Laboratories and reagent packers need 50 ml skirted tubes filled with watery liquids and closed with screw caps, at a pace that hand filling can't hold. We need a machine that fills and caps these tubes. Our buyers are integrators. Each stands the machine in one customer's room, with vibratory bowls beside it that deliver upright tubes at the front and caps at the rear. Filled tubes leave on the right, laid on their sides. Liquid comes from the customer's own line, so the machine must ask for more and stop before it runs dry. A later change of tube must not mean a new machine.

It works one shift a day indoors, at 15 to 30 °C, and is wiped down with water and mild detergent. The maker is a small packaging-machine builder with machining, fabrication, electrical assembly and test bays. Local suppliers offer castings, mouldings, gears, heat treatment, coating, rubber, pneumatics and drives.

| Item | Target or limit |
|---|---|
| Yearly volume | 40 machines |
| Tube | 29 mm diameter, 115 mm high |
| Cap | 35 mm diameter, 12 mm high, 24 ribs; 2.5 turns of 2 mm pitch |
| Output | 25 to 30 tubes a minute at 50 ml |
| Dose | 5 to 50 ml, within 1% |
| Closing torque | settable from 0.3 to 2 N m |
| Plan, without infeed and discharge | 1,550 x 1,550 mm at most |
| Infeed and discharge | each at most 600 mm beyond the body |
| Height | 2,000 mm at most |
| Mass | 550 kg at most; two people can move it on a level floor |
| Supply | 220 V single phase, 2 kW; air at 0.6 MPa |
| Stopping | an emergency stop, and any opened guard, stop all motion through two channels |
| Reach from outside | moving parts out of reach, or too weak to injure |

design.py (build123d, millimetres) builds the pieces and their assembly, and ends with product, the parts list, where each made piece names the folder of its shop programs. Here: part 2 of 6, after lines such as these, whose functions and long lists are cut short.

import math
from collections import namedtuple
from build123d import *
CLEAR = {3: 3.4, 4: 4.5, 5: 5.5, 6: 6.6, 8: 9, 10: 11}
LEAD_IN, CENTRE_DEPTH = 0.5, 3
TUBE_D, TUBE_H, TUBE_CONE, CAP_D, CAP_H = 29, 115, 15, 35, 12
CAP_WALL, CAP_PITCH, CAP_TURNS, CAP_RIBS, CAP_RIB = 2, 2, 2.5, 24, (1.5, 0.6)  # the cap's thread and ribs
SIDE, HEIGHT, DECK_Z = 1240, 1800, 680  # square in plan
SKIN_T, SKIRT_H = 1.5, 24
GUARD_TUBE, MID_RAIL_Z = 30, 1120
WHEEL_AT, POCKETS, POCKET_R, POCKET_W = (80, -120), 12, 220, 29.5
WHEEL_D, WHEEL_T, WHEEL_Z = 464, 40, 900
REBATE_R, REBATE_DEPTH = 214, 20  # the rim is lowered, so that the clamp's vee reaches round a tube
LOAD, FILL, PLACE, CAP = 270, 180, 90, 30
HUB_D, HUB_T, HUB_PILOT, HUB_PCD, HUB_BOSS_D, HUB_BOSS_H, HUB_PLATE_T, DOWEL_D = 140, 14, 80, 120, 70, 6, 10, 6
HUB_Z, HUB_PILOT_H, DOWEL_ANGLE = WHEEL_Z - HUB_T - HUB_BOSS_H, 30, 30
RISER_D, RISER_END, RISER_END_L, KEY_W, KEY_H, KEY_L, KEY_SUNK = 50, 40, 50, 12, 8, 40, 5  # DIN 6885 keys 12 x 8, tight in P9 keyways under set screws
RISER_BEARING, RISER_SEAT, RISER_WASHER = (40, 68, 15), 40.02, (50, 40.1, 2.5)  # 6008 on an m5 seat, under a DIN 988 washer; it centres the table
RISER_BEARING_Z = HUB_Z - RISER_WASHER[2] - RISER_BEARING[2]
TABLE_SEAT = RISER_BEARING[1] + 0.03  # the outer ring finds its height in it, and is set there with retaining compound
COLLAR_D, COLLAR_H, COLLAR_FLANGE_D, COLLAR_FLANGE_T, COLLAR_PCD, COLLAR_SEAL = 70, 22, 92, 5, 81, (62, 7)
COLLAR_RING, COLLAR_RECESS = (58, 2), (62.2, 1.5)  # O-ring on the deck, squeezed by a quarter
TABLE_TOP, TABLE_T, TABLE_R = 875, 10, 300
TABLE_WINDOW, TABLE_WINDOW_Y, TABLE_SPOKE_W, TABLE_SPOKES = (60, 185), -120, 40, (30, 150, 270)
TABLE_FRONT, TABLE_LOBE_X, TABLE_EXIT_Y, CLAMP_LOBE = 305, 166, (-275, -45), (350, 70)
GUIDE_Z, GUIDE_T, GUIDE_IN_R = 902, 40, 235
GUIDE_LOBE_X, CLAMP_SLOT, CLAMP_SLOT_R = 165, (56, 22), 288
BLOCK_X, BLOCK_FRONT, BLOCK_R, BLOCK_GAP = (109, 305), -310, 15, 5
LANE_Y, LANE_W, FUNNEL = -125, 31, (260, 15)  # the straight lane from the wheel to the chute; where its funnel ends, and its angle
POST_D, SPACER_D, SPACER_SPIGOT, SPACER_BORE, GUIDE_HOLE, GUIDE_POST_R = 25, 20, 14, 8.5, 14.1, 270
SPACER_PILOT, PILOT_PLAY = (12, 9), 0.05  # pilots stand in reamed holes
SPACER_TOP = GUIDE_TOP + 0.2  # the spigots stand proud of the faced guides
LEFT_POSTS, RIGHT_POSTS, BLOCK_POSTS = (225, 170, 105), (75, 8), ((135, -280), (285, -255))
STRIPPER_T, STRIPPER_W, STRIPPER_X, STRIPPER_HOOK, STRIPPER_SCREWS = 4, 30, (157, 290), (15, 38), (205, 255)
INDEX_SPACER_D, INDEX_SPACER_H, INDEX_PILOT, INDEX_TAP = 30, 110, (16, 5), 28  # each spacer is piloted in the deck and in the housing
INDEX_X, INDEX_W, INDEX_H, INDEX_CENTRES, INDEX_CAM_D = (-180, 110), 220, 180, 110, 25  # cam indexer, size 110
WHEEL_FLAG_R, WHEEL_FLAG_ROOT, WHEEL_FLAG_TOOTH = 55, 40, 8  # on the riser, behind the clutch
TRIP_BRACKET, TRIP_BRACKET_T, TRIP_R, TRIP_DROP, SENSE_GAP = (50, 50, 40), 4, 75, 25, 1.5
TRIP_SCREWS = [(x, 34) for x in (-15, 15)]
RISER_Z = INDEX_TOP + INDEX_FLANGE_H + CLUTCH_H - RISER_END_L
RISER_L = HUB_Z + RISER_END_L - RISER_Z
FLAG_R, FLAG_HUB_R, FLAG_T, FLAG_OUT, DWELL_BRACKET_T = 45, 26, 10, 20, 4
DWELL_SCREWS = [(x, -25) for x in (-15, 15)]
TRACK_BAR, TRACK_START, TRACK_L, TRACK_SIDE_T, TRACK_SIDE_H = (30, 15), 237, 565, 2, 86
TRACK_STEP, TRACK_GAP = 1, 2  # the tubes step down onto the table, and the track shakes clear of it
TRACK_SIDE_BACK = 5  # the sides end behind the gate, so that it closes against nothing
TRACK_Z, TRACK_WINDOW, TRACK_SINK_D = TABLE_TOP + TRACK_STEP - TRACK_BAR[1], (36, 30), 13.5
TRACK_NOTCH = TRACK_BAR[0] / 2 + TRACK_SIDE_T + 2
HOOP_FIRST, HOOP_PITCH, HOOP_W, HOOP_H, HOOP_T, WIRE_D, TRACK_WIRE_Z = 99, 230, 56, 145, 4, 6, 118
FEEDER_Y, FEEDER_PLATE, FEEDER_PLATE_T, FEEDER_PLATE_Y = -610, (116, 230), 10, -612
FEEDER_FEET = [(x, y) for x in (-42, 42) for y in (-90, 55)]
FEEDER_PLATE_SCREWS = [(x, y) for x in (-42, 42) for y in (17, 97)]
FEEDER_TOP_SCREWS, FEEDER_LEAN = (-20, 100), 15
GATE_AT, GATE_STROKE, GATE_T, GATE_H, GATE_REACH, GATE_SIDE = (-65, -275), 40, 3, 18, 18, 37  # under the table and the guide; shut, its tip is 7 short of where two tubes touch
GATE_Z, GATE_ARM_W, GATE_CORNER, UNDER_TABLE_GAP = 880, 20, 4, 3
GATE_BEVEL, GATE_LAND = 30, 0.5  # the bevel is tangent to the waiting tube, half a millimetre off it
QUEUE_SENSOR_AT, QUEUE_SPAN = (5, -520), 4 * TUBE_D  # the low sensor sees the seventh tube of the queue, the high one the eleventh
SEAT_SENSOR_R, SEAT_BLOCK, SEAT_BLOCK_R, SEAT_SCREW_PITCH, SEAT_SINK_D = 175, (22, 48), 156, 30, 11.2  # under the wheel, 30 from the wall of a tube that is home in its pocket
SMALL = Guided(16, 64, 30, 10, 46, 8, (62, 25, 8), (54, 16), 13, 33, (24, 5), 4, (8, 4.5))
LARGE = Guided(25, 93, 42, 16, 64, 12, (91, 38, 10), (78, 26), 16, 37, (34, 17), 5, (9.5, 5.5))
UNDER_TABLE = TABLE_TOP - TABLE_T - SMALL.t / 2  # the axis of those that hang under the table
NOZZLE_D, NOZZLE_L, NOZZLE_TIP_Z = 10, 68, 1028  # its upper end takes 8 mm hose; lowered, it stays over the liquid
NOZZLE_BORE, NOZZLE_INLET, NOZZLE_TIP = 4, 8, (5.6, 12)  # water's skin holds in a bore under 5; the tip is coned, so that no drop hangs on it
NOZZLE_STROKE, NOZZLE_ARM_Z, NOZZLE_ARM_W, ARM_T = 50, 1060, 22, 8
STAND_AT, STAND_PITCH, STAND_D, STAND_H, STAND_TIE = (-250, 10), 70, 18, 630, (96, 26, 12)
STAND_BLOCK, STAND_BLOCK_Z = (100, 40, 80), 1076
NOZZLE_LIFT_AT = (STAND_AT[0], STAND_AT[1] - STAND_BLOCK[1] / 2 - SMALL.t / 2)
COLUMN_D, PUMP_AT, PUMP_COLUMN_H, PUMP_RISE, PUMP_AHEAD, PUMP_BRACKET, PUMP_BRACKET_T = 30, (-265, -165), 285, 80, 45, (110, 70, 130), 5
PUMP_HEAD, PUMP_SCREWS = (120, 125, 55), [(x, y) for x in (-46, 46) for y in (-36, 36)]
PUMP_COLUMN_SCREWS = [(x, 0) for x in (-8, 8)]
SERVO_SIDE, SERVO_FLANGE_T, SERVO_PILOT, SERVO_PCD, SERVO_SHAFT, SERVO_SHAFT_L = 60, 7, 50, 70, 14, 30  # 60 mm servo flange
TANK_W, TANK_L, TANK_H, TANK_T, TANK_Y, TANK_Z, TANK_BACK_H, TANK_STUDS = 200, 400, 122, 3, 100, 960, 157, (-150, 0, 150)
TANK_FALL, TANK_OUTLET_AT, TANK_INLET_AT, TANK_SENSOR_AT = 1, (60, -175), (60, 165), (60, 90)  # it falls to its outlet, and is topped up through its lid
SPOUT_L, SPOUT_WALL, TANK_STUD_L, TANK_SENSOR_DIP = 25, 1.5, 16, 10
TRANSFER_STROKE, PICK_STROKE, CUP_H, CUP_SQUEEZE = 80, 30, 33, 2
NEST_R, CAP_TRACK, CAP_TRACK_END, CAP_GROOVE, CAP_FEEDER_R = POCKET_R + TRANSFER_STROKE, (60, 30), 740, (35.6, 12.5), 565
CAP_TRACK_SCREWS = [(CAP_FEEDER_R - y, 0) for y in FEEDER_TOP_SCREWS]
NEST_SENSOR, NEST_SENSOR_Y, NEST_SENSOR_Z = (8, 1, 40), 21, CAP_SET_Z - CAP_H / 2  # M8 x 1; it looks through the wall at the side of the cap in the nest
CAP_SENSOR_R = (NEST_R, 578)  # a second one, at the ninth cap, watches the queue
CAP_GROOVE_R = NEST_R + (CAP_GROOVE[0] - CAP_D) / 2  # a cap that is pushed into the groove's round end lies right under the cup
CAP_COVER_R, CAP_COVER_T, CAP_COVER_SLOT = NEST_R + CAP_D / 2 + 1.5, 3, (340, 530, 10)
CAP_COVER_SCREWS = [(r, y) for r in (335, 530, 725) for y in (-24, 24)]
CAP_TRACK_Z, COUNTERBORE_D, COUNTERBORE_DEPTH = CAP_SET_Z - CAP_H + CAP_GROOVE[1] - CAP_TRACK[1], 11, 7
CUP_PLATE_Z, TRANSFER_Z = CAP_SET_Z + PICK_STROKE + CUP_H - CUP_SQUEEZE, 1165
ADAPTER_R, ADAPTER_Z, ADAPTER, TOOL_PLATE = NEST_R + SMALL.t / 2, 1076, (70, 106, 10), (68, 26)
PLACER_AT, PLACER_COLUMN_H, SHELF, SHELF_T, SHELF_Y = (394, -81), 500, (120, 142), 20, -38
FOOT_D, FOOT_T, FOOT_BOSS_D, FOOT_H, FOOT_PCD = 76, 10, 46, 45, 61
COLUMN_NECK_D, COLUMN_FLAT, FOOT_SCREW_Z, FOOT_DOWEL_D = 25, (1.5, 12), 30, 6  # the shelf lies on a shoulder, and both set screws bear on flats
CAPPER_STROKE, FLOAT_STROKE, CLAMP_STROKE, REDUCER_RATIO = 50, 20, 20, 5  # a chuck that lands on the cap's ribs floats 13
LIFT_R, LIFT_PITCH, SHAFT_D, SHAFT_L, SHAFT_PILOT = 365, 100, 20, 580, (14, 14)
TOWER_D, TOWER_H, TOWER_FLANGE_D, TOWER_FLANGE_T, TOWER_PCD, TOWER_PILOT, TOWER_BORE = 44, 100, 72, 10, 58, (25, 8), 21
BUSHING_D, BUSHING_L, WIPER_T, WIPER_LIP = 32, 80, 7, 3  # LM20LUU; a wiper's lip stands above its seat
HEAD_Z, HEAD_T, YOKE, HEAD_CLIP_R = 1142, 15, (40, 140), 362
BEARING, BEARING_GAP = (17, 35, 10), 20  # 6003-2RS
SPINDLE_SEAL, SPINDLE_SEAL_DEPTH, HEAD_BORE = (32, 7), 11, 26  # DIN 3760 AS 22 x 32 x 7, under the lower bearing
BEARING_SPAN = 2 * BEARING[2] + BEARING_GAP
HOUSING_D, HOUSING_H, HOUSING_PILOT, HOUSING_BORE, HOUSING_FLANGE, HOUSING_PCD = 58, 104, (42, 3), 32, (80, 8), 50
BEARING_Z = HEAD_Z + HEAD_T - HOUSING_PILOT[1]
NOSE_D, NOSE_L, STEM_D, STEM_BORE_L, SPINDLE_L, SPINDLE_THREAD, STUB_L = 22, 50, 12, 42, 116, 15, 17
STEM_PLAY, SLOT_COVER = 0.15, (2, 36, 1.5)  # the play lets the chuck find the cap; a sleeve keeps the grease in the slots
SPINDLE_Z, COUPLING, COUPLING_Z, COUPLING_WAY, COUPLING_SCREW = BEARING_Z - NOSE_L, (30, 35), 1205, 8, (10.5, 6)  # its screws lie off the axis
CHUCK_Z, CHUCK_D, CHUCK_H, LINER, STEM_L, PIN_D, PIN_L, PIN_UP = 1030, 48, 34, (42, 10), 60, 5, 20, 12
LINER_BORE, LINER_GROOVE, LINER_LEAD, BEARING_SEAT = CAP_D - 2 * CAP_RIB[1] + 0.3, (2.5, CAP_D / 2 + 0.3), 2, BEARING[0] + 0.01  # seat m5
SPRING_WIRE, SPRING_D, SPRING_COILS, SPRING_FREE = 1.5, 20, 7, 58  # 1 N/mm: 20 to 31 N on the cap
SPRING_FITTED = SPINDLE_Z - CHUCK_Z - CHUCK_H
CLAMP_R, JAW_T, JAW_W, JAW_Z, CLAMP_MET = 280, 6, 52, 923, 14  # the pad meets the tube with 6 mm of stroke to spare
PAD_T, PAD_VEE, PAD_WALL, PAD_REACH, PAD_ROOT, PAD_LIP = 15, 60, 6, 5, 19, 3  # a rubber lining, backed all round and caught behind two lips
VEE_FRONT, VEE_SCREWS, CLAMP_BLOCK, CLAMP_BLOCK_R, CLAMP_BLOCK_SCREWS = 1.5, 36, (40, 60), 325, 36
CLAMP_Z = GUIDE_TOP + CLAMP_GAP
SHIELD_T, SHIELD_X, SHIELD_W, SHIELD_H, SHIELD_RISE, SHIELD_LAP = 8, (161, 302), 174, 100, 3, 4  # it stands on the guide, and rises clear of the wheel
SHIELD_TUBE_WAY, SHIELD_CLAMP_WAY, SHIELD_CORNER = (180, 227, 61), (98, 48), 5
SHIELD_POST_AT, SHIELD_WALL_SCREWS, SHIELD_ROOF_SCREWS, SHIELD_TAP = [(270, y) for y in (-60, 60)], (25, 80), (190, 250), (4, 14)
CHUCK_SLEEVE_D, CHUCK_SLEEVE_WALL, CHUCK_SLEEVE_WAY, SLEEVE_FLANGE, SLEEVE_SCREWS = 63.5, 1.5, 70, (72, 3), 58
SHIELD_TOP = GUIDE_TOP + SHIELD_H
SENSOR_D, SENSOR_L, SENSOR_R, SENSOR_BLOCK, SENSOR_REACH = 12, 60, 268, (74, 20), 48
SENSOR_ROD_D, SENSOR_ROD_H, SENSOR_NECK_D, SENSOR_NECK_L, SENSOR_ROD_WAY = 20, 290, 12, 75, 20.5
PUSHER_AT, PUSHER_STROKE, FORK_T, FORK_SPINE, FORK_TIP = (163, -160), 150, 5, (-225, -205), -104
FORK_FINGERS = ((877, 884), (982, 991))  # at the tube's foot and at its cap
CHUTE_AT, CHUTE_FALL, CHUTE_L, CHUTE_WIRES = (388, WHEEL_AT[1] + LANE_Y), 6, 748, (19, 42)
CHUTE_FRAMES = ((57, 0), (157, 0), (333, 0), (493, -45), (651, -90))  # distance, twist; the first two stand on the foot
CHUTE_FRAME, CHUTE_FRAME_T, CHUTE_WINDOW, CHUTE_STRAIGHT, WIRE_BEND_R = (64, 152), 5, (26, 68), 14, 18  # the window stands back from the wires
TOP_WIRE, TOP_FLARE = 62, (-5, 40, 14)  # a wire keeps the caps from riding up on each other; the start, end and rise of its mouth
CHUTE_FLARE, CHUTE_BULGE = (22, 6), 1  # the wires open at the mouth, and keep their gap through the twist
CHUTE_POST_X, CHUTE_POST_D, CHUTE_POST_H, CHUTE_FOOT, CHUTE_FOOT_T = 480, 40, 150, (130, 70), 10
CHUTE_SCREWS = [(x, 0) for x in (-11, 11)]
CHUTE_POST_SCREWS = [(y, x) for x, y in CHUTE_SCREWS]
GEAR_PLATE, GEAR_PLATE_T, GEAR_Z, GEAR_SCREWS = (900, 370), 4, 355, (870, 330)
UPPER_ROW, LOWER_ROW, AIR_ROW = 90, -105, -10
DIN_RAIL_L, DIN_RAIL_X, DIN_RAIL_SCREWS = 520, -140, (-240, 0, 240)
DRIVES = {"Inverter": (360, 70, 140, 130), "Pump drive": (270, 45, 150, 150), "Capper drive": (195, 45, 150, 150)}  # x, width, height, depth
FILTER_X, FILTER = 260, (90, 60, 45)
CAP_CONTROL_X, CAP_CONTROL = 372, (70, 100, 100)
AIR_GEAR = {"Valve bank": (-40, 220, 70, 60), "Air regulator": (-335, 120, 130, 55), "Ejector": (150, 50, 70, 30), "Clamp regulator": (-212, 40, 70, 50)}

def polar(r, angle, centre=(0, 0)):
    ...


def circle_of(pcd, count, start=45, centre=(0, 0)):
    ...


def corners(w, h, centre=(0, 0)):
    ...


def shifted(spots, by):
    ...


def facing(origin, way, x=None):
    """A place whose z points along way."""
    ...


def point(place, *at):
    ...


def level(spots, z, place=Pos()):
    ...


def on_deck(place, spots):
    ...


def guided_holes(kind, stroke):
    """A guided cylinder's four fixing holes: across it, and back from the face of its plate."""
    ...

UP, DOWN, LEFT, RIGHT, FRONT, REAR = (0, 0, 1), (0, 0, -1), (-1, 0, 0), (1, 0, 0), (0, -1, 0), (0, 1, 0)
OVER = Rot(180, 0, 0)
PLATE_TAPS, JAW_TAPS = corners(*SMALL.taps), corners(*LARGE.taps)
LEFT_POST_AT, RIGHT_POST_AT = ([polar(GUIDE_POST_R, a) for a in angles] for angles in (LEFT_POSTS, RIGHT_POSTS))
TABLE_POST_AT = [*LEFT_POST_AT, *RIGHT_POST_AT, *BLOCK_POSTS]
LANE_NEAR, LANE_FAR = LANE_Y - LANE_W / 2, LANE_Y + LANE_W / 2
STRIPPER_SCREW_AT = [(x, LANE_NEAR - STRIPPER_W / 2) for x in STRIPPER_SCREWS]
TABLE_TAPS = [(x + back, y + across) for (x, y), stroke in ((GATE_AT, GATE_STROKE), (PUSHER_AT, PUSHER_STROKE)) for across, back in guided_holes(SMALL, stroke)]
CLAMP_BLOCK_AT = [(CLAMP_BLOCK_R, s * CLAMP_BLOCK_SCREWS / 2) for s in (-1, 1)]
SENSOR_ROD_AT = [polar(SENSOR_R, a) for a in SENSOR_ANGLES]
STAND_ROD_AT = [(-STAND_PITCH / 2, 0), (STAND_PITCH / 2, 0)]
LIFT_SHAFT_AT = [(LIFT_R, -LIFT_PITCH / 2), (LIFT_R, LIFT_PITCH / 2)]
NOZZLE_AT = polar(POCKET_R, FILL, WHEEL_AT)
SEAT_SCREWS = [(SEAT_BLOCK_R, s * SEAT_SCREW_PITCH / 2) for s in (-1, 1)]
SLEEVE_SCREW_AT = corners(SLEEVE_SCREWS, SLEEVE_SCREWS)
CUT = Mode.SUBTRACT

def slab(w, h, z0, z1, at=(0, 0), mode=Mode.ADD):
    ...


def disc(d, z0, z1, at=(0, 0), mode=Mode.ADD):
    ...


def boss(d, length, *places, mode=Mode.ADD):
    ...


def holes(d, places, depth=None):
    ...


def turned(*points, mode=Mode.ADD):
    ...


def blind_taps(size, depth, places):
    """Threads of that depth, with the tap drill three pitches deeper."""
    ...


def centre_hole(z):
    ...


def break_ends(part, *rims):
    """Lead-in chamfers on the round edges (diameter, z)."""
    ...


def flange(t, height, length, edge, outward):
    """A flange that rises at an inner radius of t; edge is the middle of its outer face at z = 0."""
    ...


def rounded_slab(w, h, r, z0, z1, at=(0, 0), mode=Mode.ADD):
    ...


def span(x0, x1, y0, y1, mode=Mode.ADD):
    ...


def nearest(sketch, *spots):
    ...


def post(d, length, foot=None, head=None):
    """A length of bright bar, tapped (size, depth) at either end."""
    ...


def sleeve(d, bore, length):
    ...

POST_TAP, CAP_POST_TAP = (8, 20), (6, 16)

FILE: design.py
def make_chute_post():
    """Two screws at each end keep the chute from swinging."""
    with BuildPart() as bar:
        add(post(CHUTE_POST_D, CHUTE_POST_H))
        blind_taps(*POST_TAP, [*level(CHUTE_SCREWS, CHUTE_POST_H), *level(CHUTE_POST_SCREWS, 0, OVER)])
    return bar.part


def column_flats():
    """The height of each flat, and the diameter that it is cut in."""
    return ((FOOT_SCREW_Z, COLUMN_D), (SHELF_Z + SHELF_T / 2 - DECK_Z, COLUMN_NECK_D))


def make_placer_column():
    depth, width = COLUMN_FLAT
    with BuildPart() as column:
        disc(COLUMN_D, 0, SHELF_Z - DECK_Z)
        disc(COLUMN_NECK_D, 0, PLACER_COLUMN_H)
        break_ends(column, (COLUMN_D, 0), (COLUMN_NECK_D, PLACER_COLUMN_H))
        for z, d in column_flats():
            slab(d, 2 * depth, z - width / 2, z + width / 2, (0, -d / 2), CUT)
        blind_taps(6, 16, [Pos(0, 0, PLACER_COLUMN_H)])
    return column.part


def make_sensor_rod():
    shoulder = SENSOR_ROD_H - SENSOR_NECK_L
    with BuildPart() as rod:
        turned((0, 0), (SENSOR_ROD_D / 2, 0), (SENSOR_ROD_D / 2, shoulder - 4), (SENSOR_NECK_D / 2, shoulder), (SENSOR_NECK_D / 2, SENSOR_ROD_H), (0, SENSOR_ROD_H))
        break_ends(rod, (SENSOR_ROD_D, 0), (SENSOR_NECK_D, SENSOR_ROD_H))
        centre_hole(SENSOR_ROD_H)
        blind_taps(*POST_TAP, [OVER])
    return rod.part


def make_guide_spacer():
    """Its pilot stands in the table; its spigot runs through the guide, so that the bolt tightens on steel."""
    pilot, length = SPACER_PILOT[0] - PILOT_PLAY, SPACER_PILOT[1]
    with BuildPart() as spacer:
        disc(pilot, -length, 0)
        disc(SPACER_D, 0, GUIDE_Z - TABLE_TOP)
        disc(SPACER_SPIGOT, 0, SPACER_TOP - TABLE_TOP)
        break_ends(spacer, (pilot, -length), (SPACER_SPIGOT, SPACER_TOP - TABLE_TOP))
        holes(SPACER_BORE, [(0, 0)])
    return spacer.part


def make_indexer_spacer():
    pilot, length = INDEX_PILOT[0] - PILOT_PLAY, INDEX_PILOT[1]
    with BuildPart() as spacer:
        disc(pilot, -length, INDEX_SPACER_H + length)
        disc(INDEX_SPACER_D, 0, INDEX_SPACER_H)
        break_ends(spacer, (pilot, -length), (pilot, INDEX_SPACER_H + length))
        holes(CLEAR[10], [(0, 0)])
    return spacer.part


def make_inner_spacer():
    return sleeve(NOSE_D, BEARING[0] + 0.1, BEARING_GAP)


def make_outer_spacer():
    return sleeve(BEARING[1] - 0.1, 30, BEARING_GAP)


# ---------------------------------------------------------------- wheel, table and guides
RISER_KEYS, RISER_SHOULDER = (RISER_END_L / 2, RISER_L - RISER_END_L / 2), RISER_BEARING_Z - RISER_Z
HUB_SCREW_Z = HUB_BOSS_H + HUB_T + HUB_PILOT_H / 2
KEYWAY_TO = RISER_END / 2 - KEY_SUNK + KEY_H + 0.3


def make_riser():
    end = RISER_END - 0.04  # slip fit in the clutch and in the hub
    with BuildPart() as riser:
        disc(end, 0, RISER_L)
        disc(RISER_D, RISER_END_L, RISER_SHOULDER)
        turned((0, RISER_SHOULDER), (RISER_SEAT / 2, RISER_SHOULDER), (RISER_SEAT / 2, RISER_SHOULDER + RISER_BEARING[2]), (end / 2, RISER_L - RISER_END_L), (0, RISER_L - RISER_END_L))
        break_ends(riser, (end, 0), (end, RISER_L), (RISER_D, RISER_END_L), (RISER_D, RISER_SHOULDER))
        with BuildSketch(Plane.YZ.offset(RISER_END / 2 - KEY_SUNK)):
            with Locations(*[(0, z) for z in RISER_KEYS]):
                SlotOverall(KEY_L, KEY_W, rotation=90)
        extrude(amount=KEY_H, mode=CUT)
    return riser.part


def make_hub():
    seat, pilot = HUB_BOSS_H + HUB_T, HUB_PILOT - 0.2
    with BuildPart() as hub:
        disc(HUB_BOSS_D, 0, HUB_BOSS_H)
        disc(HUB_D, HUB_BOSS_H, seat)
        disc(pilot, seat, seat + HUB_PILOT_H)
        holes(RISER_END, [(0, 0)])
        break_ends(hub, (HUB_BOSS_D, 0), (RISER_END, 0), (pilot, seat + HUB_PILOT_H), (HUB_D, seat))
        slab(KEYWAY_TO, KEY_W, 0, seat + HUB_PILOT_H, (KEYWAY_TO / 2, 0), CUT)
        holes(8, circle_of(HUB_PCD, 6, 0))
        holes(DOWEL_D, [polar(HUB_PCD / 2, DOWEL_ANGLE)])
        boss(8, HUB_PILOT, facing((0, 0, HUB_SCREW_Z), RIGHT), mode=CUT)
    return hub.part


def make_hub_plate():
    with BuildPart() as plate:
        disc(HUB_D, 0, HUB_PLATE_T)
        holes(CLEAR[8], circle_of(HUB_PCD, 6, 0))
    return plate.part


def make_star_wheel():
    with BuildPart() as wheel:
        with BuildSketch() as outline:
            Circle(WHEEL_D / 2)
            with PolarLocations(POCKET_R + POCKET_W / 2, POCKETS):
                SlotCenterToCenter(POCKET_W, POCKET_W, mode=CUT)
            fillet([v for v in outline.vertices() if abs(math.hypot(v.X, v.Y) - WHEEL_D / 2) < 0.01], 3)
        extrude(amount=WHEEL_T)
        turned((REBATE_R, WHEEL_T), (REBATE_R, WHEEL_T - REBATE_DEPTH), (WHEEL_D, WHEEL_T - REBATE_DEPTH), (WHEEL_D, WHEEL_T), mode=CUT)
        holes(HUB_PILOT, [(0, 0)])
        holes(CLEAR[8], circle_of(HUB_PCD, 6, 0))
        holes(DOWEL_D + 0.1, [polar(HUB_PCD / 2, DOWEL_ANGLE)])
    return wheel.part


def make_deck_collar():
    with BuildPart() as collar:
        disc(COLLAR_FLANGE_D, 0, COLLAR_FLANGE_T)
        disc(COLLAR_D, 0, COLLAR_H)
        holes(RISER_D + 2, [(0, 0)])
        disc(COLLAR_SEAL[0], COLLAR_H - COLLAR_SEAL[1], COLLAR_H, mode=CUT)
        disc(COLLAR_RECESS[0], 0, COLLAR_RECESS[1], mode=CUT)
        break_ends(collar, (COLLAR_D, COLLAR_H), (COLLAR_SEAL[0], COLLAR_H))
        holes(CLEAR[4], circle_of(COLLAR_PCD, 4))
    return collar.part


def fork_way(margin):
    """The slot in which the pusher's fork runs."""
    span(PUSHER_AT[0] - margin, 2 * TABLE_R, FORK_SPINE[0] - margin, FORK_SPINE[1] + margin, CUT)


def make_table():
    with BuildPart() as table:
        with BuildSketch(mode=Mode.PRIVATE) as windows:
            Circle(TABLE_WINDOW[1])
            Circle(TABLE_WINDOW[0], mode=CUT)
            span(-TABLE_R, TABLE_R, -TABLE_R, TABLE_WINDOW_Y, CUT)
            with Locations(*[Rot(0, 0, a) for a in TABLE_SPOKES]):
                Rectangle(TABLE_R, TABLE_SPOKE_W, align=(Align.MIN, Align.CENTER), mode=CUT)
            fillet(windows.vertices(), 8)
        with BuildSketch() as outline:
            Circle(TABLE_R)
            span(-GUIDE_LOBE_X, TABLE_LOBE_X, -TABLE_FRONT, 0)
            span(0, BLOCK_X[1], *TABLE_EXIT_Y)
            with Locations(Rot(0, 0, CAP)):
                Rectangle(*CLAMP_LOBE, align=(Align.MIN, Align.CENTER))
            lobe = [point(Rot(0, 0, CAP), CLAMP_LOBE[0], s * CLAMP_LOBE[1] / 2, 0)[:2] for s in (-1, 1)]
            fillet(nearest(outline, (-GUIDE_LOBE_X, -TABLE_FRONT), (TABLE_LOBE_X, -TABLE_FRONT), (BLOCK_X[1], TABLE_EXIT_Y[0]), *lobe), 10)
            span(GATE_AT[0] - UNDER_TABLE_GAP, TRACK_NOTCH, -TABLE_FRONT, -TRACK_START + TRACK_GAP, CUT)
            fork_way(UNDER_TABLE_GAP)
            add(windows.sketch, mode=CUT)
        extrude(amount=TABLE_T)
        holes(TABLE_SEAT, [(0, 0)])
        holes(SPACER_PILOT[0], TABLE_POST_AT)
        holes(CLEAR[8], [*SENSOR_ROD_AT, *[point(Rot(0, 0, CAP), *at, 0)[:2] for at in CLAMP_BLOCK_AT]])
        holes(SMALL.screw, TABLE_TAPS)
        holes(5, on_deck(Rot(0, 0, LOAD), SEAT_SCREWS))
    return table.part


def make_left_guide():
    with BuildPart() as guide:
        with BuildSketch() as outline:
            Circle(TABLE_R)
            span(-GUIDE_LOBE_X, 0, -TABLE_FRONT, 0)
            Circle(GUIDE_IN_R, mode=CUT)
            span(-0.5, TABLE_R, 0, TABLE_R, CUT)
            span(-TRACK_NOTCH, TABLE_R, -TABLE_FRONT, 0, CUT)
            fillet(nearest(outline, (-GUIDE_LOBE_X, -TABLE_FRONT), (-GUIDE_LOBE_X, -250)), BLOCK_R)
            fillet(nearest(outline, (-TRACK_NOTCH, -GUIDE_IN_R)), 5)
        extrude(amount=GUIDE_T)
        holes(GUIDE_HOLE, LEFT_POST_AT)
        holes(SENSOR_ROD_WAY, SENSOR_ROD_AT[:1])
    return guide.part


def clamp_slot():
    with BuildSketch(mode=Mode.PRIVATE) as slot:
        with Locations(Rot(0, 0, CAP) * Pos(CLAMP_SLOT_R, 0)):
            RectangleRounded(CLAMP_SLOT_R - POCKET_R + 20, CLAMP_SLOT[0], 9, align=(Align.MAX, Align.CENTER))
    return slot.sketch


def make_right_guide():
    """Its tail is the far side of the lane."""
    with BuildPart() as guide:
        with BuildSketch() as outline:
            Circle(TABLE_R)
            span(0.5, TABLE_R, 0, TABLE_R, Mode.INTERSECT)
            rise = FUNNEL[0] * math.tan(math.radians(FUNNEL[1]))
            Polygon((0, 0), (0, LANE_FAR + rise), (FUNNEL[0], LANE_FAR), (TABLE_R, LANE_FAR), (TABLE_R, 0), align=None)
            Circle(GUIDE_IN_R, mode=CUT)
            fillet(nearest(outline, polar(GUIDE_IN_R, -25), (TABLE_R, LANE_FAR)), 5)
        extrude(amount=GUIDE_T)
        extrude(Pos(0, 0, GUIDE_T) * clamp_slot(), -CLAMP_SLOT[1], mode=CUT)
        holes(GUIDE_HOLE, RIGHT_POST_AT)
        holes(SENSOR_ROD_WAY, SENSOR_ROD_AT[1:])
        blind_taps(6, 15, level(SHIELD_POST_AT, GUIDE_T, Rot(0, 0, CAP)))
    return guide.part


def make_exit_block():
    with BuildPart() as block:
        with BuildSketch() as outline:
            span(*BLOCK_X, BLOCK_FRONT, LANE_NEAR)
            fillet(outline.vertices().group_by(Axis.Y)[0], BLOCK_R)
            Circle(GUIDE_IN_R, mode=CUT)
            fork_way(BLOCK_GAP)
            fillet(nearest(outline, *[(PUSHER_AT[0] - BLOCK_GAP, y) for y in FORK_SPINE]), 9)
        extrude(amount=GUIDE_T)
        holes(GUIDE_HOLE, BLOCK_POSTS)
        blind_taps(6, 15, level(STRIPPER_SCREW_AT, GUIDE_T))
    return block.part


def make_stripper():
    """It runs along the lane; its hook reaches over the wheel, so that no tube is carried past the last pocket."""
    with BuildPart() as stripper:
        with BuildSketch() as outline:
            span(*STRIPPER_X, LANE_NEAR - STRIPPER_W, LANE_NEAR)
            span(STRIPPER_X[0], STRIPPER_X[0] + STRIPPER_HOOK[0], LANE_NEAR, LANE_NEAR + STRIPPER_HOOK[1])
            fillet(outline.vertices(), 5)
        extrude(amount=STRIPPER_T)
        holes(CLEAR[6], STRIPPER_SCREW_AT)
    return stripper.part


def make_pusher_fork():
    """Its x runs to the rear and its y upward, from the middle of the cylinder's plate."""
    spine, tip, top = [y - PUSHER_AT[1] for y in FORK_SPINE], FORK_TIP - PUSHER_AT[1], FORK_FINGERS[1][1] - UNDER_TABLE
    with BuildPart() as fork:
        with BuildSketch() as outline:
            span(spine[0], TOOL_PLATE[0] / 2, -TOOL_PLATE[1] / 2, TOOL_PLATE[1] / 2)
            span(*spine, 0, top)
            for low, high in FORK_FINGERS:
                span(spine[0], tip, low - UNDER_TABLE, high - UNDER_TABLE)
            fillet(outline.vertices(), 3)
        extrude(amount=FORK_T)
        holes(CLEAR[5], PLATE_TAPS)
    return fork.part


def make_wheel_flag():
    """A tooth stands before the sensor at each stop. If none has passed, or none stands there in the dwell, the clutch has tripped."""
    with BuildPart() as flag:
        with BuildSketch():
            Circle(WHEEL_FLAG_ROOT)
            with PolarLocations(0, POCKETS):
                Rectangle(WHEEL_FLAG_R, WHEEL_FLAG_TOOTH, align=(Align.MIN, Align.CENTER))
        extrude(amount=FLAG_T)
        holes(RISER_D + 0.3, [(0, 0)])
        boss(5, WHEEL_FLAG_R, Rot(0, 0, 180 / POCKETS) * facing((0, 0, FLAG_T / 2), RIGHT), mode=CUT)
    return flag.part


def make_dwell_flag():
    """The sector passes the sensor while the cam holds the wheel."""
    with BuildPart() as flag:
        with BuildSketch():
            Polygon((0, 0), polar(2 * FLAG_R, -135), polar(2 * FLAG_R, -45), align=None)
            Circle(FLAG_R, mode=Mode.INTERSECT)
            Circle(FLAG_HUB_R)
        extrude(amount=FLAG_T)
        holes(INDEX_CAM_D + 0.3, [(0, 0)])
        boss(5, FLAG_R, facing((0, 0, FLAG_T / 2), REAR), mode=CUT)
    return flag.part


def make_dwell_bracket():
    with BuildPart() as bracket:
        rounded_slab(50, 82, 5, 0, DWELL_BRACKET_T)
        holes(CLEAR[6], DWELL_SCREWS)
        holes(SENSOR_D, [(0, FLAG_OUT + FLAG_T / 2)])
    return bracket.part

def make_trip_bracket():
    (w, foot, h), t = TRIP_BRACKET, TRIP_BRACKET_T
    with BuildPart() as bracket:
        slab(w, foot - 2 * t, 0, t, (0, t + foot / 2))
        flange(t, h, w, (0, 0, 0), FRONT)
        holes(CLEAR[6], TRIP_SCREWS)
        holes(SENSOR_D, [facing((0, 0, TRIP_DROP), FRONT)], 2 * t)
    return bracket.part


# ---------------------------------------------------------------- tube track and escapement
TRACK_SCREW_X = [WHEEL_AT[1] - TRACK_START - FEEDER_Y - y for y in FEEDER_TOP_SCREWS]
TRACK_WIRE_Y = TRACK_BAR[0] / 2 + WIRE_D / 2


def make_track_bar():
    with BuildPart() as bar:
        slab(TRACK_L, TRACK_BAR[0], 0, TRACK_BAR[1], (TRACK_L / 2, 0))
        with Locations(*level([(x, 0) for x in TRACK_SCREW_X], TRACK_BAR[1])):
            CounterSinkHole(CLEAR[6] / 2, TRACK_SINK_D / 2, counter_sink_angle=90)
    return bar.part


def make_track_side():
    with BuildPart() as side:
        with BuildSketch():
            span(TRACK_SIDE_BACK, TRACK_L, 0, TRACK_SIDE_H)
            with Locations((HOOP_FIRST + HOOP_PITCH + 160, TRACK_SIDE_H / 2 + 8)), GridLocations(TRACK_WINDOW[0] + 8, 0, 3, 1):
                RectangleRounded(*TRACK_WINDOW, 3, mode=CUT)
        extrude(amount=TRACK_SIDE_T)
    return side.part


def make_track_hoop():
    with BuildPart() as hoop:
        with BuildSketch() as outline:
            span(-HOOP_W / 2, HOOP_W / 2, 0, HOOP_H)
            fillet(outline.vertices().group_by(Axis.Y)[-1], 4)
            inside = TRACK_BAR[0] / 2 + TRACK_SIDE_T
            span(-inside, inside, 0, TRACK_SIDE_H, CUT)
            span(-TRACK_WIRE_Y - WIRE_D / 2, TRACK_WIRE_Y + WIRE_D / 2, TRACK_SIDE_H, HOOP_H - 8, CUT)
        extrude(amount=HOOP_T)
    return hoop.part


def make_track_wire():
    with BuildPart() as wire:
        disc(WIRE_D, 0, TRACK_L)
        break_ends(wire, (WIRE_D, 0), (WIRE_D, TRACK_L))
    return wire.part


def make_feeder_plate():
    with BuildPart() as plate:
        rounded_slab(*FEEDER_PLATE, 3, 0, FEEDER_PLATE_T)
        holes(CLEAR[8], FEEDER_PLATE_SCREWS)
        holes(6, shifted(FEEDER_FEET, (0, FEEDER_Y - FEEDER_PLATE_Y)))
    return plate.part


def make_gate():
    """Its bevelled finger enters the nip between the feet of the first two tubes without touching either, and holds the second back as the first leaves."""
    low, edge = GATE_Z - UNDER_TABLE, GATE_SIDE - GATE_T
    land, bevel = GATE_SIDE + GATE_T - GATE_LAND, (GATE_T - GATE_LAND) / math.tan(math.radians(GATE_BEVEL))
    with BuildPart() as gate:
        slab(2 * edge, TOOL_PLATE[1], 0, GATE_T)
        slab(GATE_ARM_W, low + GATE_H, 0, GATE_T, (edge - GATE_ARM_W / 2, (low + GATE_H) / 2))
        flange(GATE_T, GATE_REACH, GATE_H, (GATE_SIDE + GATE_T, low + GATE_H / 2, 0), RIGHT)
        fillet(gate.edges().filter_by(Axis.X).group_by(Axis.Z)[-1], GATE_CORNER)
        with BuildSketch(Plane.XZ.offset(-low)):
            Polygon((GATE_SIDE, GATE_REACH - bevel), (land, GATE_REACH), (GATE_SIDE, GATE_REACH), align=None)
        extrude(amount=-GATE_H, mode=CUT)
        holes(CLEAR[5], PLATE_TAPS)
    return gate.part


def make_seat_block():
    """It holds the seat sensor level in the gap between table and wheel, dry above the table's face."""
    side, length = SEAT_BLOCK
    with BuildPart() as block:
        slab(side, length, 0, side, (SEAT_BLOCK_R, 0))
        holes(SENSOR_D, [facing((SEAT_BLOCK_R, 0, side / 2), RIGHT)])
        with Locations(*level(SEAT_SCREWS, side)):
            CounterSinkHole(CLEAR[5] / 2, SEAT_SINK_D / 2, counter_sink_angle=90)
    return block.part


# ---------------------------------------------------------------- filling
NOZZLE_REACH = (NOZZLE_AT[0] - NOZZLE_LIFT_AT[0], NOZZLE_AT[1] - NOZZLE_LIFT_AT[1])
NOZZLE_GRIP = facing((*NOZZLE_REACH, ARM_T / 2), (*NOZZLE_REACH, 0))  # the screw that sets the nozzle's height


def make_stand_tie():
    with BuildPart() as tie:
        rounded_slab(*STAND_TIE[:2], 4, 0, STAND_TIE[2])
        holes(CLEAR[8], STAND_ROD_AT)
    return tie.part


def make_stand_block():
    w, depth, h = STAND_BLOCK
    with BuildPart() as block:
        slab(w, depth, 0, h)
        holes(STAND_D + 0.1, STAND_ROD_AT)
        blind_taps(SMALL.screw, 12, [facing((x, -depth / 2, NOZZLE_ARM_Z + ARM_T - back - STAND_BLOCK_Z), FRONT) for x, back in guided_holes(SMALL, NOZZLE_STROKE)])
        boss(6, depth, *[facing((x, 0, h / 2), REAR) for x, _ in STAND_ROD_AT], mode=CUT)
    return block.part


def make_nozzle_arm():
    with BuildPart() as arm:
        with BuildSketch():
            RectangleRounded(*TOOL_PLATE, 4)
            SlotCenterPoint([v / 2 for v in NOZZLE_REACH], NOZZLE_REACH, NOZZLE_ARM_W)
        extrude(amount=ARM_T)
        holes(CLEAR[5], PLATE_TAPS)
        holes(NOZZLE_D + 0.1, [NOZZLE_REACH])
        boss(4, NOZZLE_ARM_W, NOZZLE_GRIP, mode=CUT)
    return arm.part


def make_nozzle():
    tip, cone = NOZZLE_TIP
    with BuildPart() as nozzle:
        turned((0, 0), (tip / 2, 0), (NOZZLE_D / 2, cone), (NOZZLE_D / 2, NOZZLE_L), (0, NOZZLE_L))
        break_ends(nozzle, (NOZZLE_D, NOZZLE_L))
        with Locations((0, 0, NOZZLE_L)):
            CounterSinkHole(NOZZLE_BORE / 2, NOZZLE_INLET / 2, counter_sink_angle=90)
    return nozzle.part


def make_pump_bracket():
    (w, foot, h), t = PUMP_BRACKET, PUMP_BRACKET_T
    with BuildPart() as bracket:
        slab(w, foot - 2 * t, 0, t, (0, -PUMP_AHEAD + t + foot / 2))
        flange(t, h, w, (0, -PUMP_AHEAD, 0), FRONT)
        holes(CLEAR[6], PUMP_COLUMN_SCREWS)
        face = facing((0, -PUMP_AHEAD, PUMP_RISE), FRONT, RIGHT)
        holes(SERVO_PILOT + 0.3, [face], 2 * t)
        holes(5, level([*circle_of(SERVO_PCD, 4), *PUMP_SCREWS], 0, face), 2 * t)
    return bracket.part


def make_tank_shell():
    with BuildPart() as shell:
        slab(TANK_W - 4 * TANK_T, TANK_L, 0, TANK_T)
        flange(TANK_T, TANK_BACK_H, TANK_L, (-TANK_W / 2, 0, 0), LEFT)
        flange(TANK_T, TANK_H, TANK_L, (TANK_W / 2, 0, 0), RIGHT)
        holes(CLEAR[6], [facing(point(Rot(-TANK_FALL, 0, 0), -TANK_W / 2, y, MID_RAIL_Z - GUARD_TUBE / 2 - TANK_Z), LEFT) for y in TANK_STUDS], 2 * TANK_T)
        holes(NOZZLE_D - 2 * SPOUT_WALL, [TANK_OUTLET_AT])
    return shell.part


def make_tank_end():
    with BuildPart() as end:
        with BuildSketch() as outline:
            span(-TANK_W / 2 + TANK_T, TANK_W / 2 - TANK_T, TANK_T, TANK_H)
            fillet(outline.vertices().group_by(Axis.Y)[0], TANK_T)
        extrude(amount=TANK_T)
    return end.part


def make_tank_lid():
    """Folded face down. It lies against the tank's back, and its two flanges hang over the ends."""
    width, length, t = TANK_W - TANK_T, TANK_L + 2 * SKIN_T + 4, SKIN_T
    with BuildPart() as lid:
        slab(width, length - 4 * t, 0, t, (TANK_T / 2, 0))
        for s in (-1, 1):
            flange(t, 14, width, (TANK_T / 2, s * length / 2, 0), (0, s, 0))
        for d, (x, y) in ((NOZZLE_D - 2 * SPOUT_WALL, TANK_INLET_AT), (SENSOR_D + 0.3, TANK_SENSOR_AT)):
            holes(d, [(x, -y)])
    return lid.part


def make_spout():
    """It takes 8 mm hose."""
    with BuildPart() as spout:
        disc(NOZZLE_D, 0, SPOUT_L)
        holes(NOZZLE_D - 2 * SPOUT_WALL, [(0, 0)])
    return spout.part


# ---------------------------------------------------------------- cap track and placer
TRANSFER_R = ADAPTER_R + ADAPTER[2]
SHELF_Z = TRANSFER_Z - SMALL.t / 2 - SHELF_T


def make_cap_track():
    """It rides on a linear feeder, which shakes each cap that the bowl beside the machine brings along it, into the round end."""
    (w, t), start = CAP_TRACK, NEST_R - CAP_TRACK[0] / 2
    with BuildPart() as track:
        slab(CAP_TRACK_END - start, w, 0, t, ((CAP_TRACK_END + start) / 2, 0))
        with BuildSketch(Plane.XY.offset(t)):
            SlotCenterPoint(((CAP_GROOVE_R + CAP_TRACK_END) / 2, 0), (CAP_GROOVE_R, 0), CAP_GROOVE[0])
        extrude(amount=-CAP_GROOVE[1], mode=CUT)
        with Locations(*level(CAP_TRACK_SCREWS, t - CAP_GROOVE[1])):
            CounterBoreHole(CLEAR[6] / 2, COUNTERBORE_D / 2, COUNTERBORE_DEPTH)
        boss(NEST_SENSOR[0], w / 2, *[facing((r, 0, NEST_SENSOR_Z - CAP_TRACK_Z), REAR) for r in CAP_SENSOR_R], mode=CUT)
        blind_taps(4, 10, level(CAP_COVER_SCREWS, t))
    return track.part


def make_cap_cover():
    """It lies half a millimetre over the queue, up to the cap in the nest."""
    first, last, width = CAP_COVER_SLOT
    with BuildPart() as cover:
        with BuildSketch() as outline:
            span(CAP_COVER_R, CAP_TRACK_END, -CAP_TRACK[0] / 2, CAP_TRACK[0] / 2)
            fillet(outline.vertices(), 3)
            SlotCenterPoint(((first + last) / 2, 0), (first, 0), width, mode=CUT)
        extrude(amount=CAP_COVER_T)
        holes(CLEAR[4], CAP_COVER_SCREWS)
    return cover.part


def make_placer_foot():
    with BuildPart() as foot:
        disc(FOOT_D, 0, FOOT_T)
        disc(FOOT_BOSS_D, 0, FOOT_H)
        holes(COLUMN_D + 0.05, [(0, 0)])
        break_ends(foot, (FOOT_D, FOOT_T), (FOOT_BOSS_D, FOOT_H), (COLUMN_D + 0.05, FOOT_H))
        holes(CLEAR[6], circle_of(FOOT_PCD, 4))
        holes(FOOT_DOWEL_D + PILOT_PLAY, circle_of(FOOT_PCD, 2, 0))
        boss(8, FOOT_D, facing((0, 0, FOOT_SCREW_Z), FRONT), mode=CUT)
    return foot.part


def make_placer_shelf():
    with BuildPart() as shelf:
        slab(*SHELF, 0, SHELF_T, (PLACER_AT[0], SHELF_Y))
        holes(COLUMN_NECK_D + 0.05, [PLACER_AT])
        holes(SMALL.screw, [(TRANSFER_R - back, across) for across, back in guided_holes(SMALL, TRANSFER_STROKE)])
        boss(8, SHELF[1], facing((*PLACER_AT, SHELF_T / 2), FRONT), mode=CUT)
    return shelf.part


def make_placer_adapter():
    w, h, t = ADAPTER
    with BuildPart() as adapter:
        rounded_slab(w, h, 4, 0, t, (0, h / 2))
        holes(CLEAR[5], shifted(PLATE_TAPS, (0, TRANSFER_Z - ADAPTER_Z)))
        holes(SMALL.screw, [(across, CUP_PLATE_Z + ARM_T - back - ADAPTER_Z) for across, back in guided_holes(SMALL, PICK_STROKE)])
    return adapter.part


def make_cup_plate():
    with BuildPart() as plate:
        rounded_slab(*TOOL_PLATE, 4, 0, ARM_T)
        holes(CLEAR[5], PLATE_TAPS)
        holes(6, [(0, 0)])
    return plate.part


# ---------------------------------------------------------------- capper and clamp
def make_tower():
    pilot = TOWER_PILOT[0] - PILOT_PLAY
    with BuildPart() as tower:
        disc(pilot, -TOWER_PILOT[1], 0)
        disc(TOWER_FLANGE_D, 0, TOWER_FLANGE_T)
        disc(TOWER_D, 0, TOWER_H)
        holes(TOWER_BORE, [(0, 0)])
        disc(BUSHING_D, TOWER_H - BUSHING_L - WIPER_T, TOWER_H, mode=CUT)
        break_ends(tower, (pilot, -TOWER_PILOT[1]), (TOWER_D, TOWER_H), (BUSHING_D, TOWER_H))
        holes(CLEAR[6], circle_of(TOWER_PCD, 4))
    return tower.part


def make_yoke():
    with BuildPart() as yoke:
        rounded_slab(*YOKE, 10, 0, HEAD_T)
        holes(CLEAR[8], [(0, k * LIFT_PITCH / 2) for k in (-1, 0, 1)])
    return yoke.part


def make_head_plate():
    with BuildPart() as plate:
        with BuildSketch() as outline:
            wide, narrow, back = YOKE[1] / 2, 40, LIFT_R + YOKE[0] / 2
            Polygon((POCKET_R - narrow, -narrow), (POCKET_R + narrow, -narrow), (back - YOKE[0], -wide), (back, -wide),
                    (back, wide), (back - YOKE[0], wide), (POCKET_R + narrow, narrow), (POCKET_R - narrow, narrow), align=None)
            fillet(outline.vertices(), 15)
        extrude(amount=HEAD_T)
        with Locations((POCKET_R, 0, HEAD_T)):
            CounterBoreHole(HEAD_BORE / 2, HOUSING_PILOT[0] / 2, HOUSING_PILOT[1])
            Hole(SPINDLE_SEAL[0] / 2, SPINDLE_SEAL_DEPTH)
        holes(CLEAR[4], circle_of(HOUSING_PCD, 4, 45, (POCKET_R, 0)))
        holes(4, shifted(SLEEVE_SCREW_AT, (POCKET_R, 0)))
        holes(SHAFT_PILOT[0], LIFT_SHAFT_AT)
        holes(6, [(HEAD_CLIP_R, 0)])
    return plate.part


def make_spindle_housing():
    pilot = HOUSING_PILOT[0] - 0.04
    with BuildPart() as housing:
        disc(pilot, 0, HOUSING_PILOT[1])
        disc(HOUSING_D, HOUSING_PILOT[1], HOUSING_H)
        disc(HOUSING_FLANGE[0], HOUSING_H - HOUSING_FLANGE[1], HOUSING_H)
        holes(HOUSING_BORE, [(0, 0)])
        disc(BEARING[1], 0, BEARING_SPAN, mode=CUT)
        disc(SERVO_PILOT + 0.04, HOUSING_H - 4, HOUSING_H, mode=CUT)
        break_ends(housing, (pilot, 0), (BEARING[1], 0), (SERVO_PILOT + 0.04, HOUSING_H))
        holes(CLEAR[5], circle_of(SERVO_PCD, 4))
        blind_taps(4, 13, [at * OVER for at in level(circle_of(HOUSING_PCD, 4), HOUSING_PILOT[1])])
        boss(COUPLING_WAY, HOUSING_D, facing((0, COUPLING_SCREW[0], COUPLING_Z + COUPLING[1] - COUPLING_SCREW[1] - BEARING_Z), RIGHT), mode=CUT)  # in line with the coupling's screw
    return housing.part


def make_spindle():
    seat_end, stub = NOSE_L + BEARING_SPAN - 0.5, SPINDLE_L - STUB_L
    with BuildPart() as spindle:
        disc(NOSE_D, 0, NOSE_L)
        disc(BEARING_SEAT, NOSE_L, seat_end)
        disc(SPINDLE_THREAD - 1.6, seat_end, stub)
        disc(SPINDLE_THREAD, seat_end + 2, stub)
        disc(STEM_D, stub, SPINDLE_L)
        disc(STEM_D, 0, STEM_BORE_L, mode=CUT)
        break_ends(spindle, (NOSE_D, 0), (STEM_D, 0), (BEARING_SEAT, seat_end), (SPINDLE_THREAD, stub), (STEM_D, SPINDLE_L))
        centre_hole(SPINDLE_L)
        with BuildSketch(Plane.YZ):
            with Locations((0, PIN_UP + FLOAT_STROKE / 2)):
                SlotCenterToCenter(FLOAT_STROKE, PIN_D + 0.1, rotation=90)
        extrude(amount=NOSE_D, both=True, mode=CUT)
    return spindle.part


def make_chuck():
    stem = STEM_D - STEM_PLAY  # hard chrome keeps it from galling in the spindle
    with BuildPart() as chuck:
        disc(CHUCK_D, 0, CHUCK_H)
        chamfer(chuck.edges().sort_by(Axis.Z)[-1], 10)
        disc(stem, CHUCK_H, CHUCK_H + STEM_L)
        disc(LINER[0], 0, LINER[1], mode=CUT)
        break_ends(chuck, (CHUCK_D, 0), (LINER[0], 0), (stem, CHUCK_H + STEM_L))
        centre_hole(CHUCK_H + STEM_L)
        holes(PIN_D, [facing((0, 0, SPINDLE_Z + PIN_UP - CHUCK_Z), RIGHT)])
    return chuck.part


def liner_spline():
    """The corners of the grooves that take the cap's ribs."""
    (w, to), root = LINER_GROOVE, LINER_BORE / 2 - 0.5
    return [point(Rot(0, 0, k * 360 / CAP_RIBS), r, y, 0)[:2] for k in range(CAP_RIBS) for r, y in ((root, -w / 2), (to, -w / 2), (to, w / 2), (root, w / 2))]


def make_chuck_liner():
    """It drives the cap by its ribs, and lifts off it freely."""
    outer, bore = LINER[0] / 2 - 0.05, LINER_BORE / 2
    with BuildPart() as liner:
        turned((bore + LINER_LEAD, 0), (outer, 0), (outer, LINER[1]), (bore, LINER[1]), (bore, 2 * LINER_LEAD))
        with BuildSketch():
            Polygon(*liner_spline(), align=None)
        extrude(amount=LINER[1], mode=CUT)
    return liner.part


def make_float_spring():
    with BuildPart() as spring:
        disc(SPRING_D, 0, SPRING_FITTED)
        holes(SPRING_D - 2 * SPRING_WIRE, [(0, 0)])
    return spring.part


JAW_DROP = CLAMP_Z + LARGE.t / 2 - JAW_Z
VEE_TAPS, VEE_BACK = [(s * VEE_SCREWS / 2, PAD_T / 2 - JAW_DROP) for s in (-1, 1)], CLAMP_R - JAW_T - POCKET_R - CLAMP_MET


def make_clamp_jaw():
    with BuildPart() as jaw:
        with BuildSketch():
            RectangleRounded(*LARGE.plate[:2], 3)
            span(-JAW_W / 2, JAW_W / 2, -JAW_DROP, 0)
        extrude(amount=JAW_T)
        holes(CLEAR[5], [*JAW_TAPS, *VEE_TAPS])
    return jaw.part


def vee_half(wall, reach):
    """One side of the vee, so far behind the pad's face: its mouth, so far past the tube's touch, and its root. The tube's axis is the origin."""
    flank = Rot(0, 0, 90 - PAD_VEE / 2)
    mouth, root = point(flank, TUBE_D / 2 + wall, reach, 0)[:2], PAD_ROOT + wall
    return [mouth, (root, mouth[1] - (root - mouth[0]) * math.tan(math.radians(PAD_VEE / 2)))]


def both_sides(points):
    return [*points, *[(x, -y) for x, y in reversed(points)]]


def make_clamp_pad():
    with BuildPart() as pad:
        with BuildSketch():
            Polygon(*both_sides([*vee_half(0, PAD_REACH)[::-1], *vee_half(PAD_WALL, PAD_REACH)]), align=None)
        extrude(amount=PAD_T)
    return pad.part


def make_clamp_vee():
    lip, mouth = vee_half(PAD_LIP, PAD_REACH)[0], vee_half(PAD_LIP, 3 * PAD_REACH)[0]
    with BuildPart() as vee:
        with BuildSketch():
            span(VEE_FRONT, VEE_BACK, -JAW_W / 2, JAW_W / 2)
            Polygon(*both_sides([mouth, lip, *vee_half(PAD_WALL, PAD_REACH)])[::-1], align=None, mode=CUT)
        extrude(amount=PAD_T)
        blind_taps(5, 11, [facing((VEE_BACK, y, PAD_T / 2), RIGHT) for y, _ in VEE_TAPS])
    return vee.part


def make_clamp_block():
    """It carries the clamp's cylinder on the table, clear of the guide."""
    with BuildPart() as block:
        slab(*CLAMP_BLOCK, 0, CLAMP_Z - TABLE_TOP, (CLAMP_BLOCK_R, 0))
        blind_taps(LARGE.screw, 17, level([(CLAMP_R - back, across) for across, back in guided_holes(LARGE, CLAMP_STROKE)], CLAMP_Z - TABLE_TOP))
        blind_taps(*POST_TAP, [at * OVER for at in level(CLAMP_BLOCK_AT, 0)])
    return block.part


SHIELD_INSIDE, SHIELD_WALL_X = SHIELD_W - 2 * SHIELD_T, (SHIELD_X[0] + SHIELD_LAP + SHIELD_T / 2, SHIELD_X[1] - SHIELD_LAP - SHIELD_T / 2)
SHIELD_SIDE_SCREW_AT = [(x, v) for x in SHIELD_WALL_X for v in SHIELD_WALL_SCREWS]
SHIELD_ROOF_SCREW_AT = [(x, s * (SHIELD_W - SHIELD_T) / 2) for x in SHIELD_ROOF_SCREWS for s in (-1, 1)]


def make_shield_side():
    """Its x is the radius and its y the height over the guide. The tubes pass through its arch."""
    near, far, high = SHIELD_TUBE_WAY
    with BuildPart() as side:
        with BuildSketch() as outline:
            span(*SHIELD_X, 0, SHIELD_H)
            span(SHIELD_X[0], near, 0, SHIELD_RISE, CUT)
            span(near, far, 0, high, CUT)
            fillet(nearest(outline, (near, high), (far, high)), SHIELD_CORNER)
        extrude(amount=SHIELD_T / 2, both=True)
        holes(CLEAR[4], SHIELD_SIDE_SCREW_AT)
        blind_taps(*SHIELD_TAP, [facing((x, SHIELD_H, 0), REAR) for x in SHIELD_ROOF_SCREWS])
    return side.part


def shield_wall_taps():
    blind_taps(*SHIELD_TAP, [facing((s * SHIELD_INSIDE / 2, v, 0), (s, 0, 0)) for s in (-1, 1) for v in SHIELD_WALL_SCREWS])


def make_shield_front():
    with BuildPart() as wall:
        with BuildSketch():
            span(-SHIELD_INSIDE / 2, SHIELD_INSIDE / 2, SHIELD_RISE, SHIELD_H)
        extrude(amount=SHIELD_T / 2, both=True)
        shield_wall_taps()
    return wall.part


def make_shield_back():
    """It straddles the clamp's cylinder."""
    wide, high = SHIELD_CLAMP_WAY
    with BuildPart() as wall:
        with BuildSketch() as outline:
            span(-SHIELD_INSIDE / 2, SHIELD_INSIDE / 2, 0, SHIELD_H)
            span(-wide / 2, wide / 2, 0, high, CUT)
            fillet(nearest(outline, (-wide / 2, high), (wide / 2, high)), SHIELD_CORNER)
        extrude(amount=SHIELD_T / 2, both=True)
        shield_wall_taps()
    return wall.part


def make_shield_roof():
    with BuildPart() as roof:
        rounded_slab(SHIELD_X[1] - SHIELD_X[0], SHIELD_W, 2, 0, SHIELD_T, (sum(SHIELD_X) / 2, 0))
        holes(CHUCK_SLEEVE_WAY, [(POCKET_R, 0)])
        holes(CLEAR[4], SHIELD_ROOF_SCREW_AT)
        holes(CLEAR[6], SHIELD_POST_AT)
    return roof.part


def make_chuck_sleeve():
    """It doesn't turn, and stays in the shield's roof over the whole stroke."""
    with BuildPart() as tube:
        disc(CHUCK_SLEEVE_D, 0, HEAD_Z - SLEEVE_FLANGE[1] - SHIELD_TOP)
        holes(CHUCK_SLEEVE_D - 2 * CHUCK_SLEEVE_WALL, [(0, 0)])
    return tube.part


def make_sleeve_flange():
    side, t = SLEEVE_FLANGE
    with BuildPart() as plate:
        rounded_slab(side, side, 7, 0, t)
        holes(CHUCK_SLEEVE_D - 2 * CHUCK_SLEEVE_WALL, [(0, 0)])
        holes(CLEAR[4], SLEEVE_SCREW_AT)
    return plate.part


def make_queue_block():
    """It carries the low and the high sensor of the tube queue on one rod."""
    (length, side), rod = SENSOR_BLOCK, -SENSOR_REACH / 2
    with BuildPart() as block:
        slab(length / 2 + QUEUE_SPAN + SENSOR_D, side, -side / 2, side / 2, ((QUEUE_SPAN + SENSOR_D - length / 2) / 2, 0))
        holes(SENSOR_NECK_D + 0.1, [(rod, 0)])
        holes(SENSOR_D, [facing((x, 0, 0), REAR) for x in (0, QUEUE_SPAN)])
        boss(5, length, facing((rod, 0, 0), LEFT), mode=CUT)
    return block.part


def make_sensor_block():
    length, side = SENSOR_BLOCK
    with BuildPart() as block:
        Box(length, side, side)
        holes(SENSOR_NECK_D + 0.1, [(-SENSOR_REACH / 2, 0)])
        holes(SENSOR_D, [Pos(SENSOR_REACH / 2, 0, 0), facing((0, 0, 0), REAR)])
        boss(5, length, facing((-SENSOR_REACH / 2, 0, 0), LEFT), mode=CUT)
    return block.part


# ---------------------------------------------------------------- chute and control gear
def chute_wire_points(hand):
    """A wire runs straight through each frame and follows their twist between them. hand: 1 far, -1 near, 0 over the caps."""
    def at(distance, twist, out=0, rise=0):
        return point(Rot(-twist, 0, 0), distance, hand * (CHUTE_WIRES[0] + out), rise + (CHUTE_WIRES[1] if hand else TOP_WIRE))

    points = [at(-CHUTE_FLARE[0], 0, CHUTE_FLARE[1]), at(0, 0)] if hand else [at(TOP_FLARE[0], 0, rise=TOP_FLARE[2]), at(TOP_FLARE[1], 0)]
    for (before, twist_before), (after, twist_after) in zip(CHUTE_FRAMES[2:], CHUTE_FRAMES[3:]):
        points += [at(before + CHUTE_STRAIGHT, twist_before), at((before + after) / 2, (twist_before + twist_after) / 2, CHUTE_BULGE), at(after - CHUTE_STRAIGHT, twist_after)]
    return [Vector(p) for p in (*points, at(CHUTE_L, CHUTE_FRAMES[-1][1]))]


def chute_wire(hand):
    points = chute_wire_points(hand)
    with BuildPart() as wire:
        with BuildLine() as path:
            start = points[0]
            for before, corner, after in zip(points, points[1:], points[2:]):
                into, out = (corner - before).normalized(), (after - corner).normalized()
                back = WIRE_BEND_R * math.tan(math.radians(into.get_angle(out)) / 2)
                Line(start, corner - into * back)
                start = corner + out * back
                TangentArc(corner - into * back, start, tangent=into)
            Line(start, points[-1])
        with BuildSketch(Plane(points[0], z_dir=points[1] - points[0])):
            Circle(WIRE_D / 2)
        sweep(path=path.line)
        chamfer(wire.faces().filter_by(GeomType.PLANE).edges(), LEAD_IN)
    return wire.part


def make_far_wire():
    return chute_wire(1)


def make_near_wire():
    return chute_wire(-1)


def make_top_wire():
    return chute_wire(0)


def chute_frame(leg):
    """Only four nibs touch the wires, so that no tube or cap meets an edge."""
    (w, h), (inside, floor) = CHUTE_FRAME, CHUTE_WINDOW
    with BuildPart() as frame:
        with BuildSketch() as outline:
            span(-w / 2, w / 2, -h / 2 - leg, h / 2)
            fillet(outline.vertices(), 3)
            span(-inside, inside, -floor, h, CUT)
            for x, y in corners(2 * CHUTE_WIRES[0] + WIRE_D, 2 * CHUTE_WIRES[1]):
                span(x, math.copysign(inside, x), y - WIRE_D / 2, y + WIRE_D / 2)
        extrude(amount=CHUTE_FRAME_T / 2, both=True)
    return frame.part


def make_chute_frame():
    return chute_frame(0)


def make_mouth_frame():
    """Its leg makes up for the chute's fall, so that it stands on the foot beside the second."""
    return chute_frame((CHUTE_FRAMES[1][0] - CHUTE_FRAMES[0][0]) * math.tan(math.radians(CHUTE_FALL)))


def make_chute_bridge():
    with BuildPart() as bridge:
        with BuildSketch():
            span(-CHUTE_WINDOW[0], CHUTE_WINDOW[0], TOP_WIRE + WIRE_D / 2, CHUTE_FRAME[1] / 2)
        extrude(amount=CHUTE_FRAME_T / 2, both=True)
    return bridge.part


def make_chute_foot():
    with BuildPart() as foot:
        rounded_slab(*CHUTE_FOOT, 5, 0, CHUTE_FOOT_T)
        holes(CLEAR[8], CHUTE_SCREWS)
    return foot.part


def ears(x, y, width, height, upright):
    """The two fixing screws of a device: above and below it, or to either side."""
    return [(x, y + s * (height / 2 + 7)) if upright else (x + s * (width / 2 + 7), y) for s in (-1, 1)]


DRIVE_SCREW_AT = [*[at for x, w, h, _ in DRIVES.values() for at in ears(x, UPPER_ROW, w, h, True)], *ears(FILTER_X, LOWER_ROW, *FILTER[:2], False), *ears(CAP_CONTROL_X, LOWER_ROW, *CAP_CONTROL[:2], False)]
AIR_SCREW_AT = [at for x, w, h, _ in AIR_GEAR.values() for at in ears(x, AIR_ROW, w, h, False)]
DIN_SCREW_AT = [(DIN_RAIL_X + x, row) for row in (UPPER_ROW, LOWER_ROW) for x in DIN_RAIL_SCREWS]
EARTH_AT = (-400, -160)


def make_gear_plate():
    with BuildPart() as plate:
        rounded_slab(*GEAR_PLATE, 5, 0, GEAR_PLATE_T)
        holes(CLEAR[5], [*corners(*GEAR_SCREWS), EARTH_AT])
        holes(4, [*DRIVE_SCREW_AT, *AIR_SCREW_AT, *DIN_SCREW_AT])
    return plate.part

# ---------------------------------------------------------------- standard parts
SOCKET_HEAD = {4: 7, 5: 8.5, 6: 10, 8: 13, 10: 16}
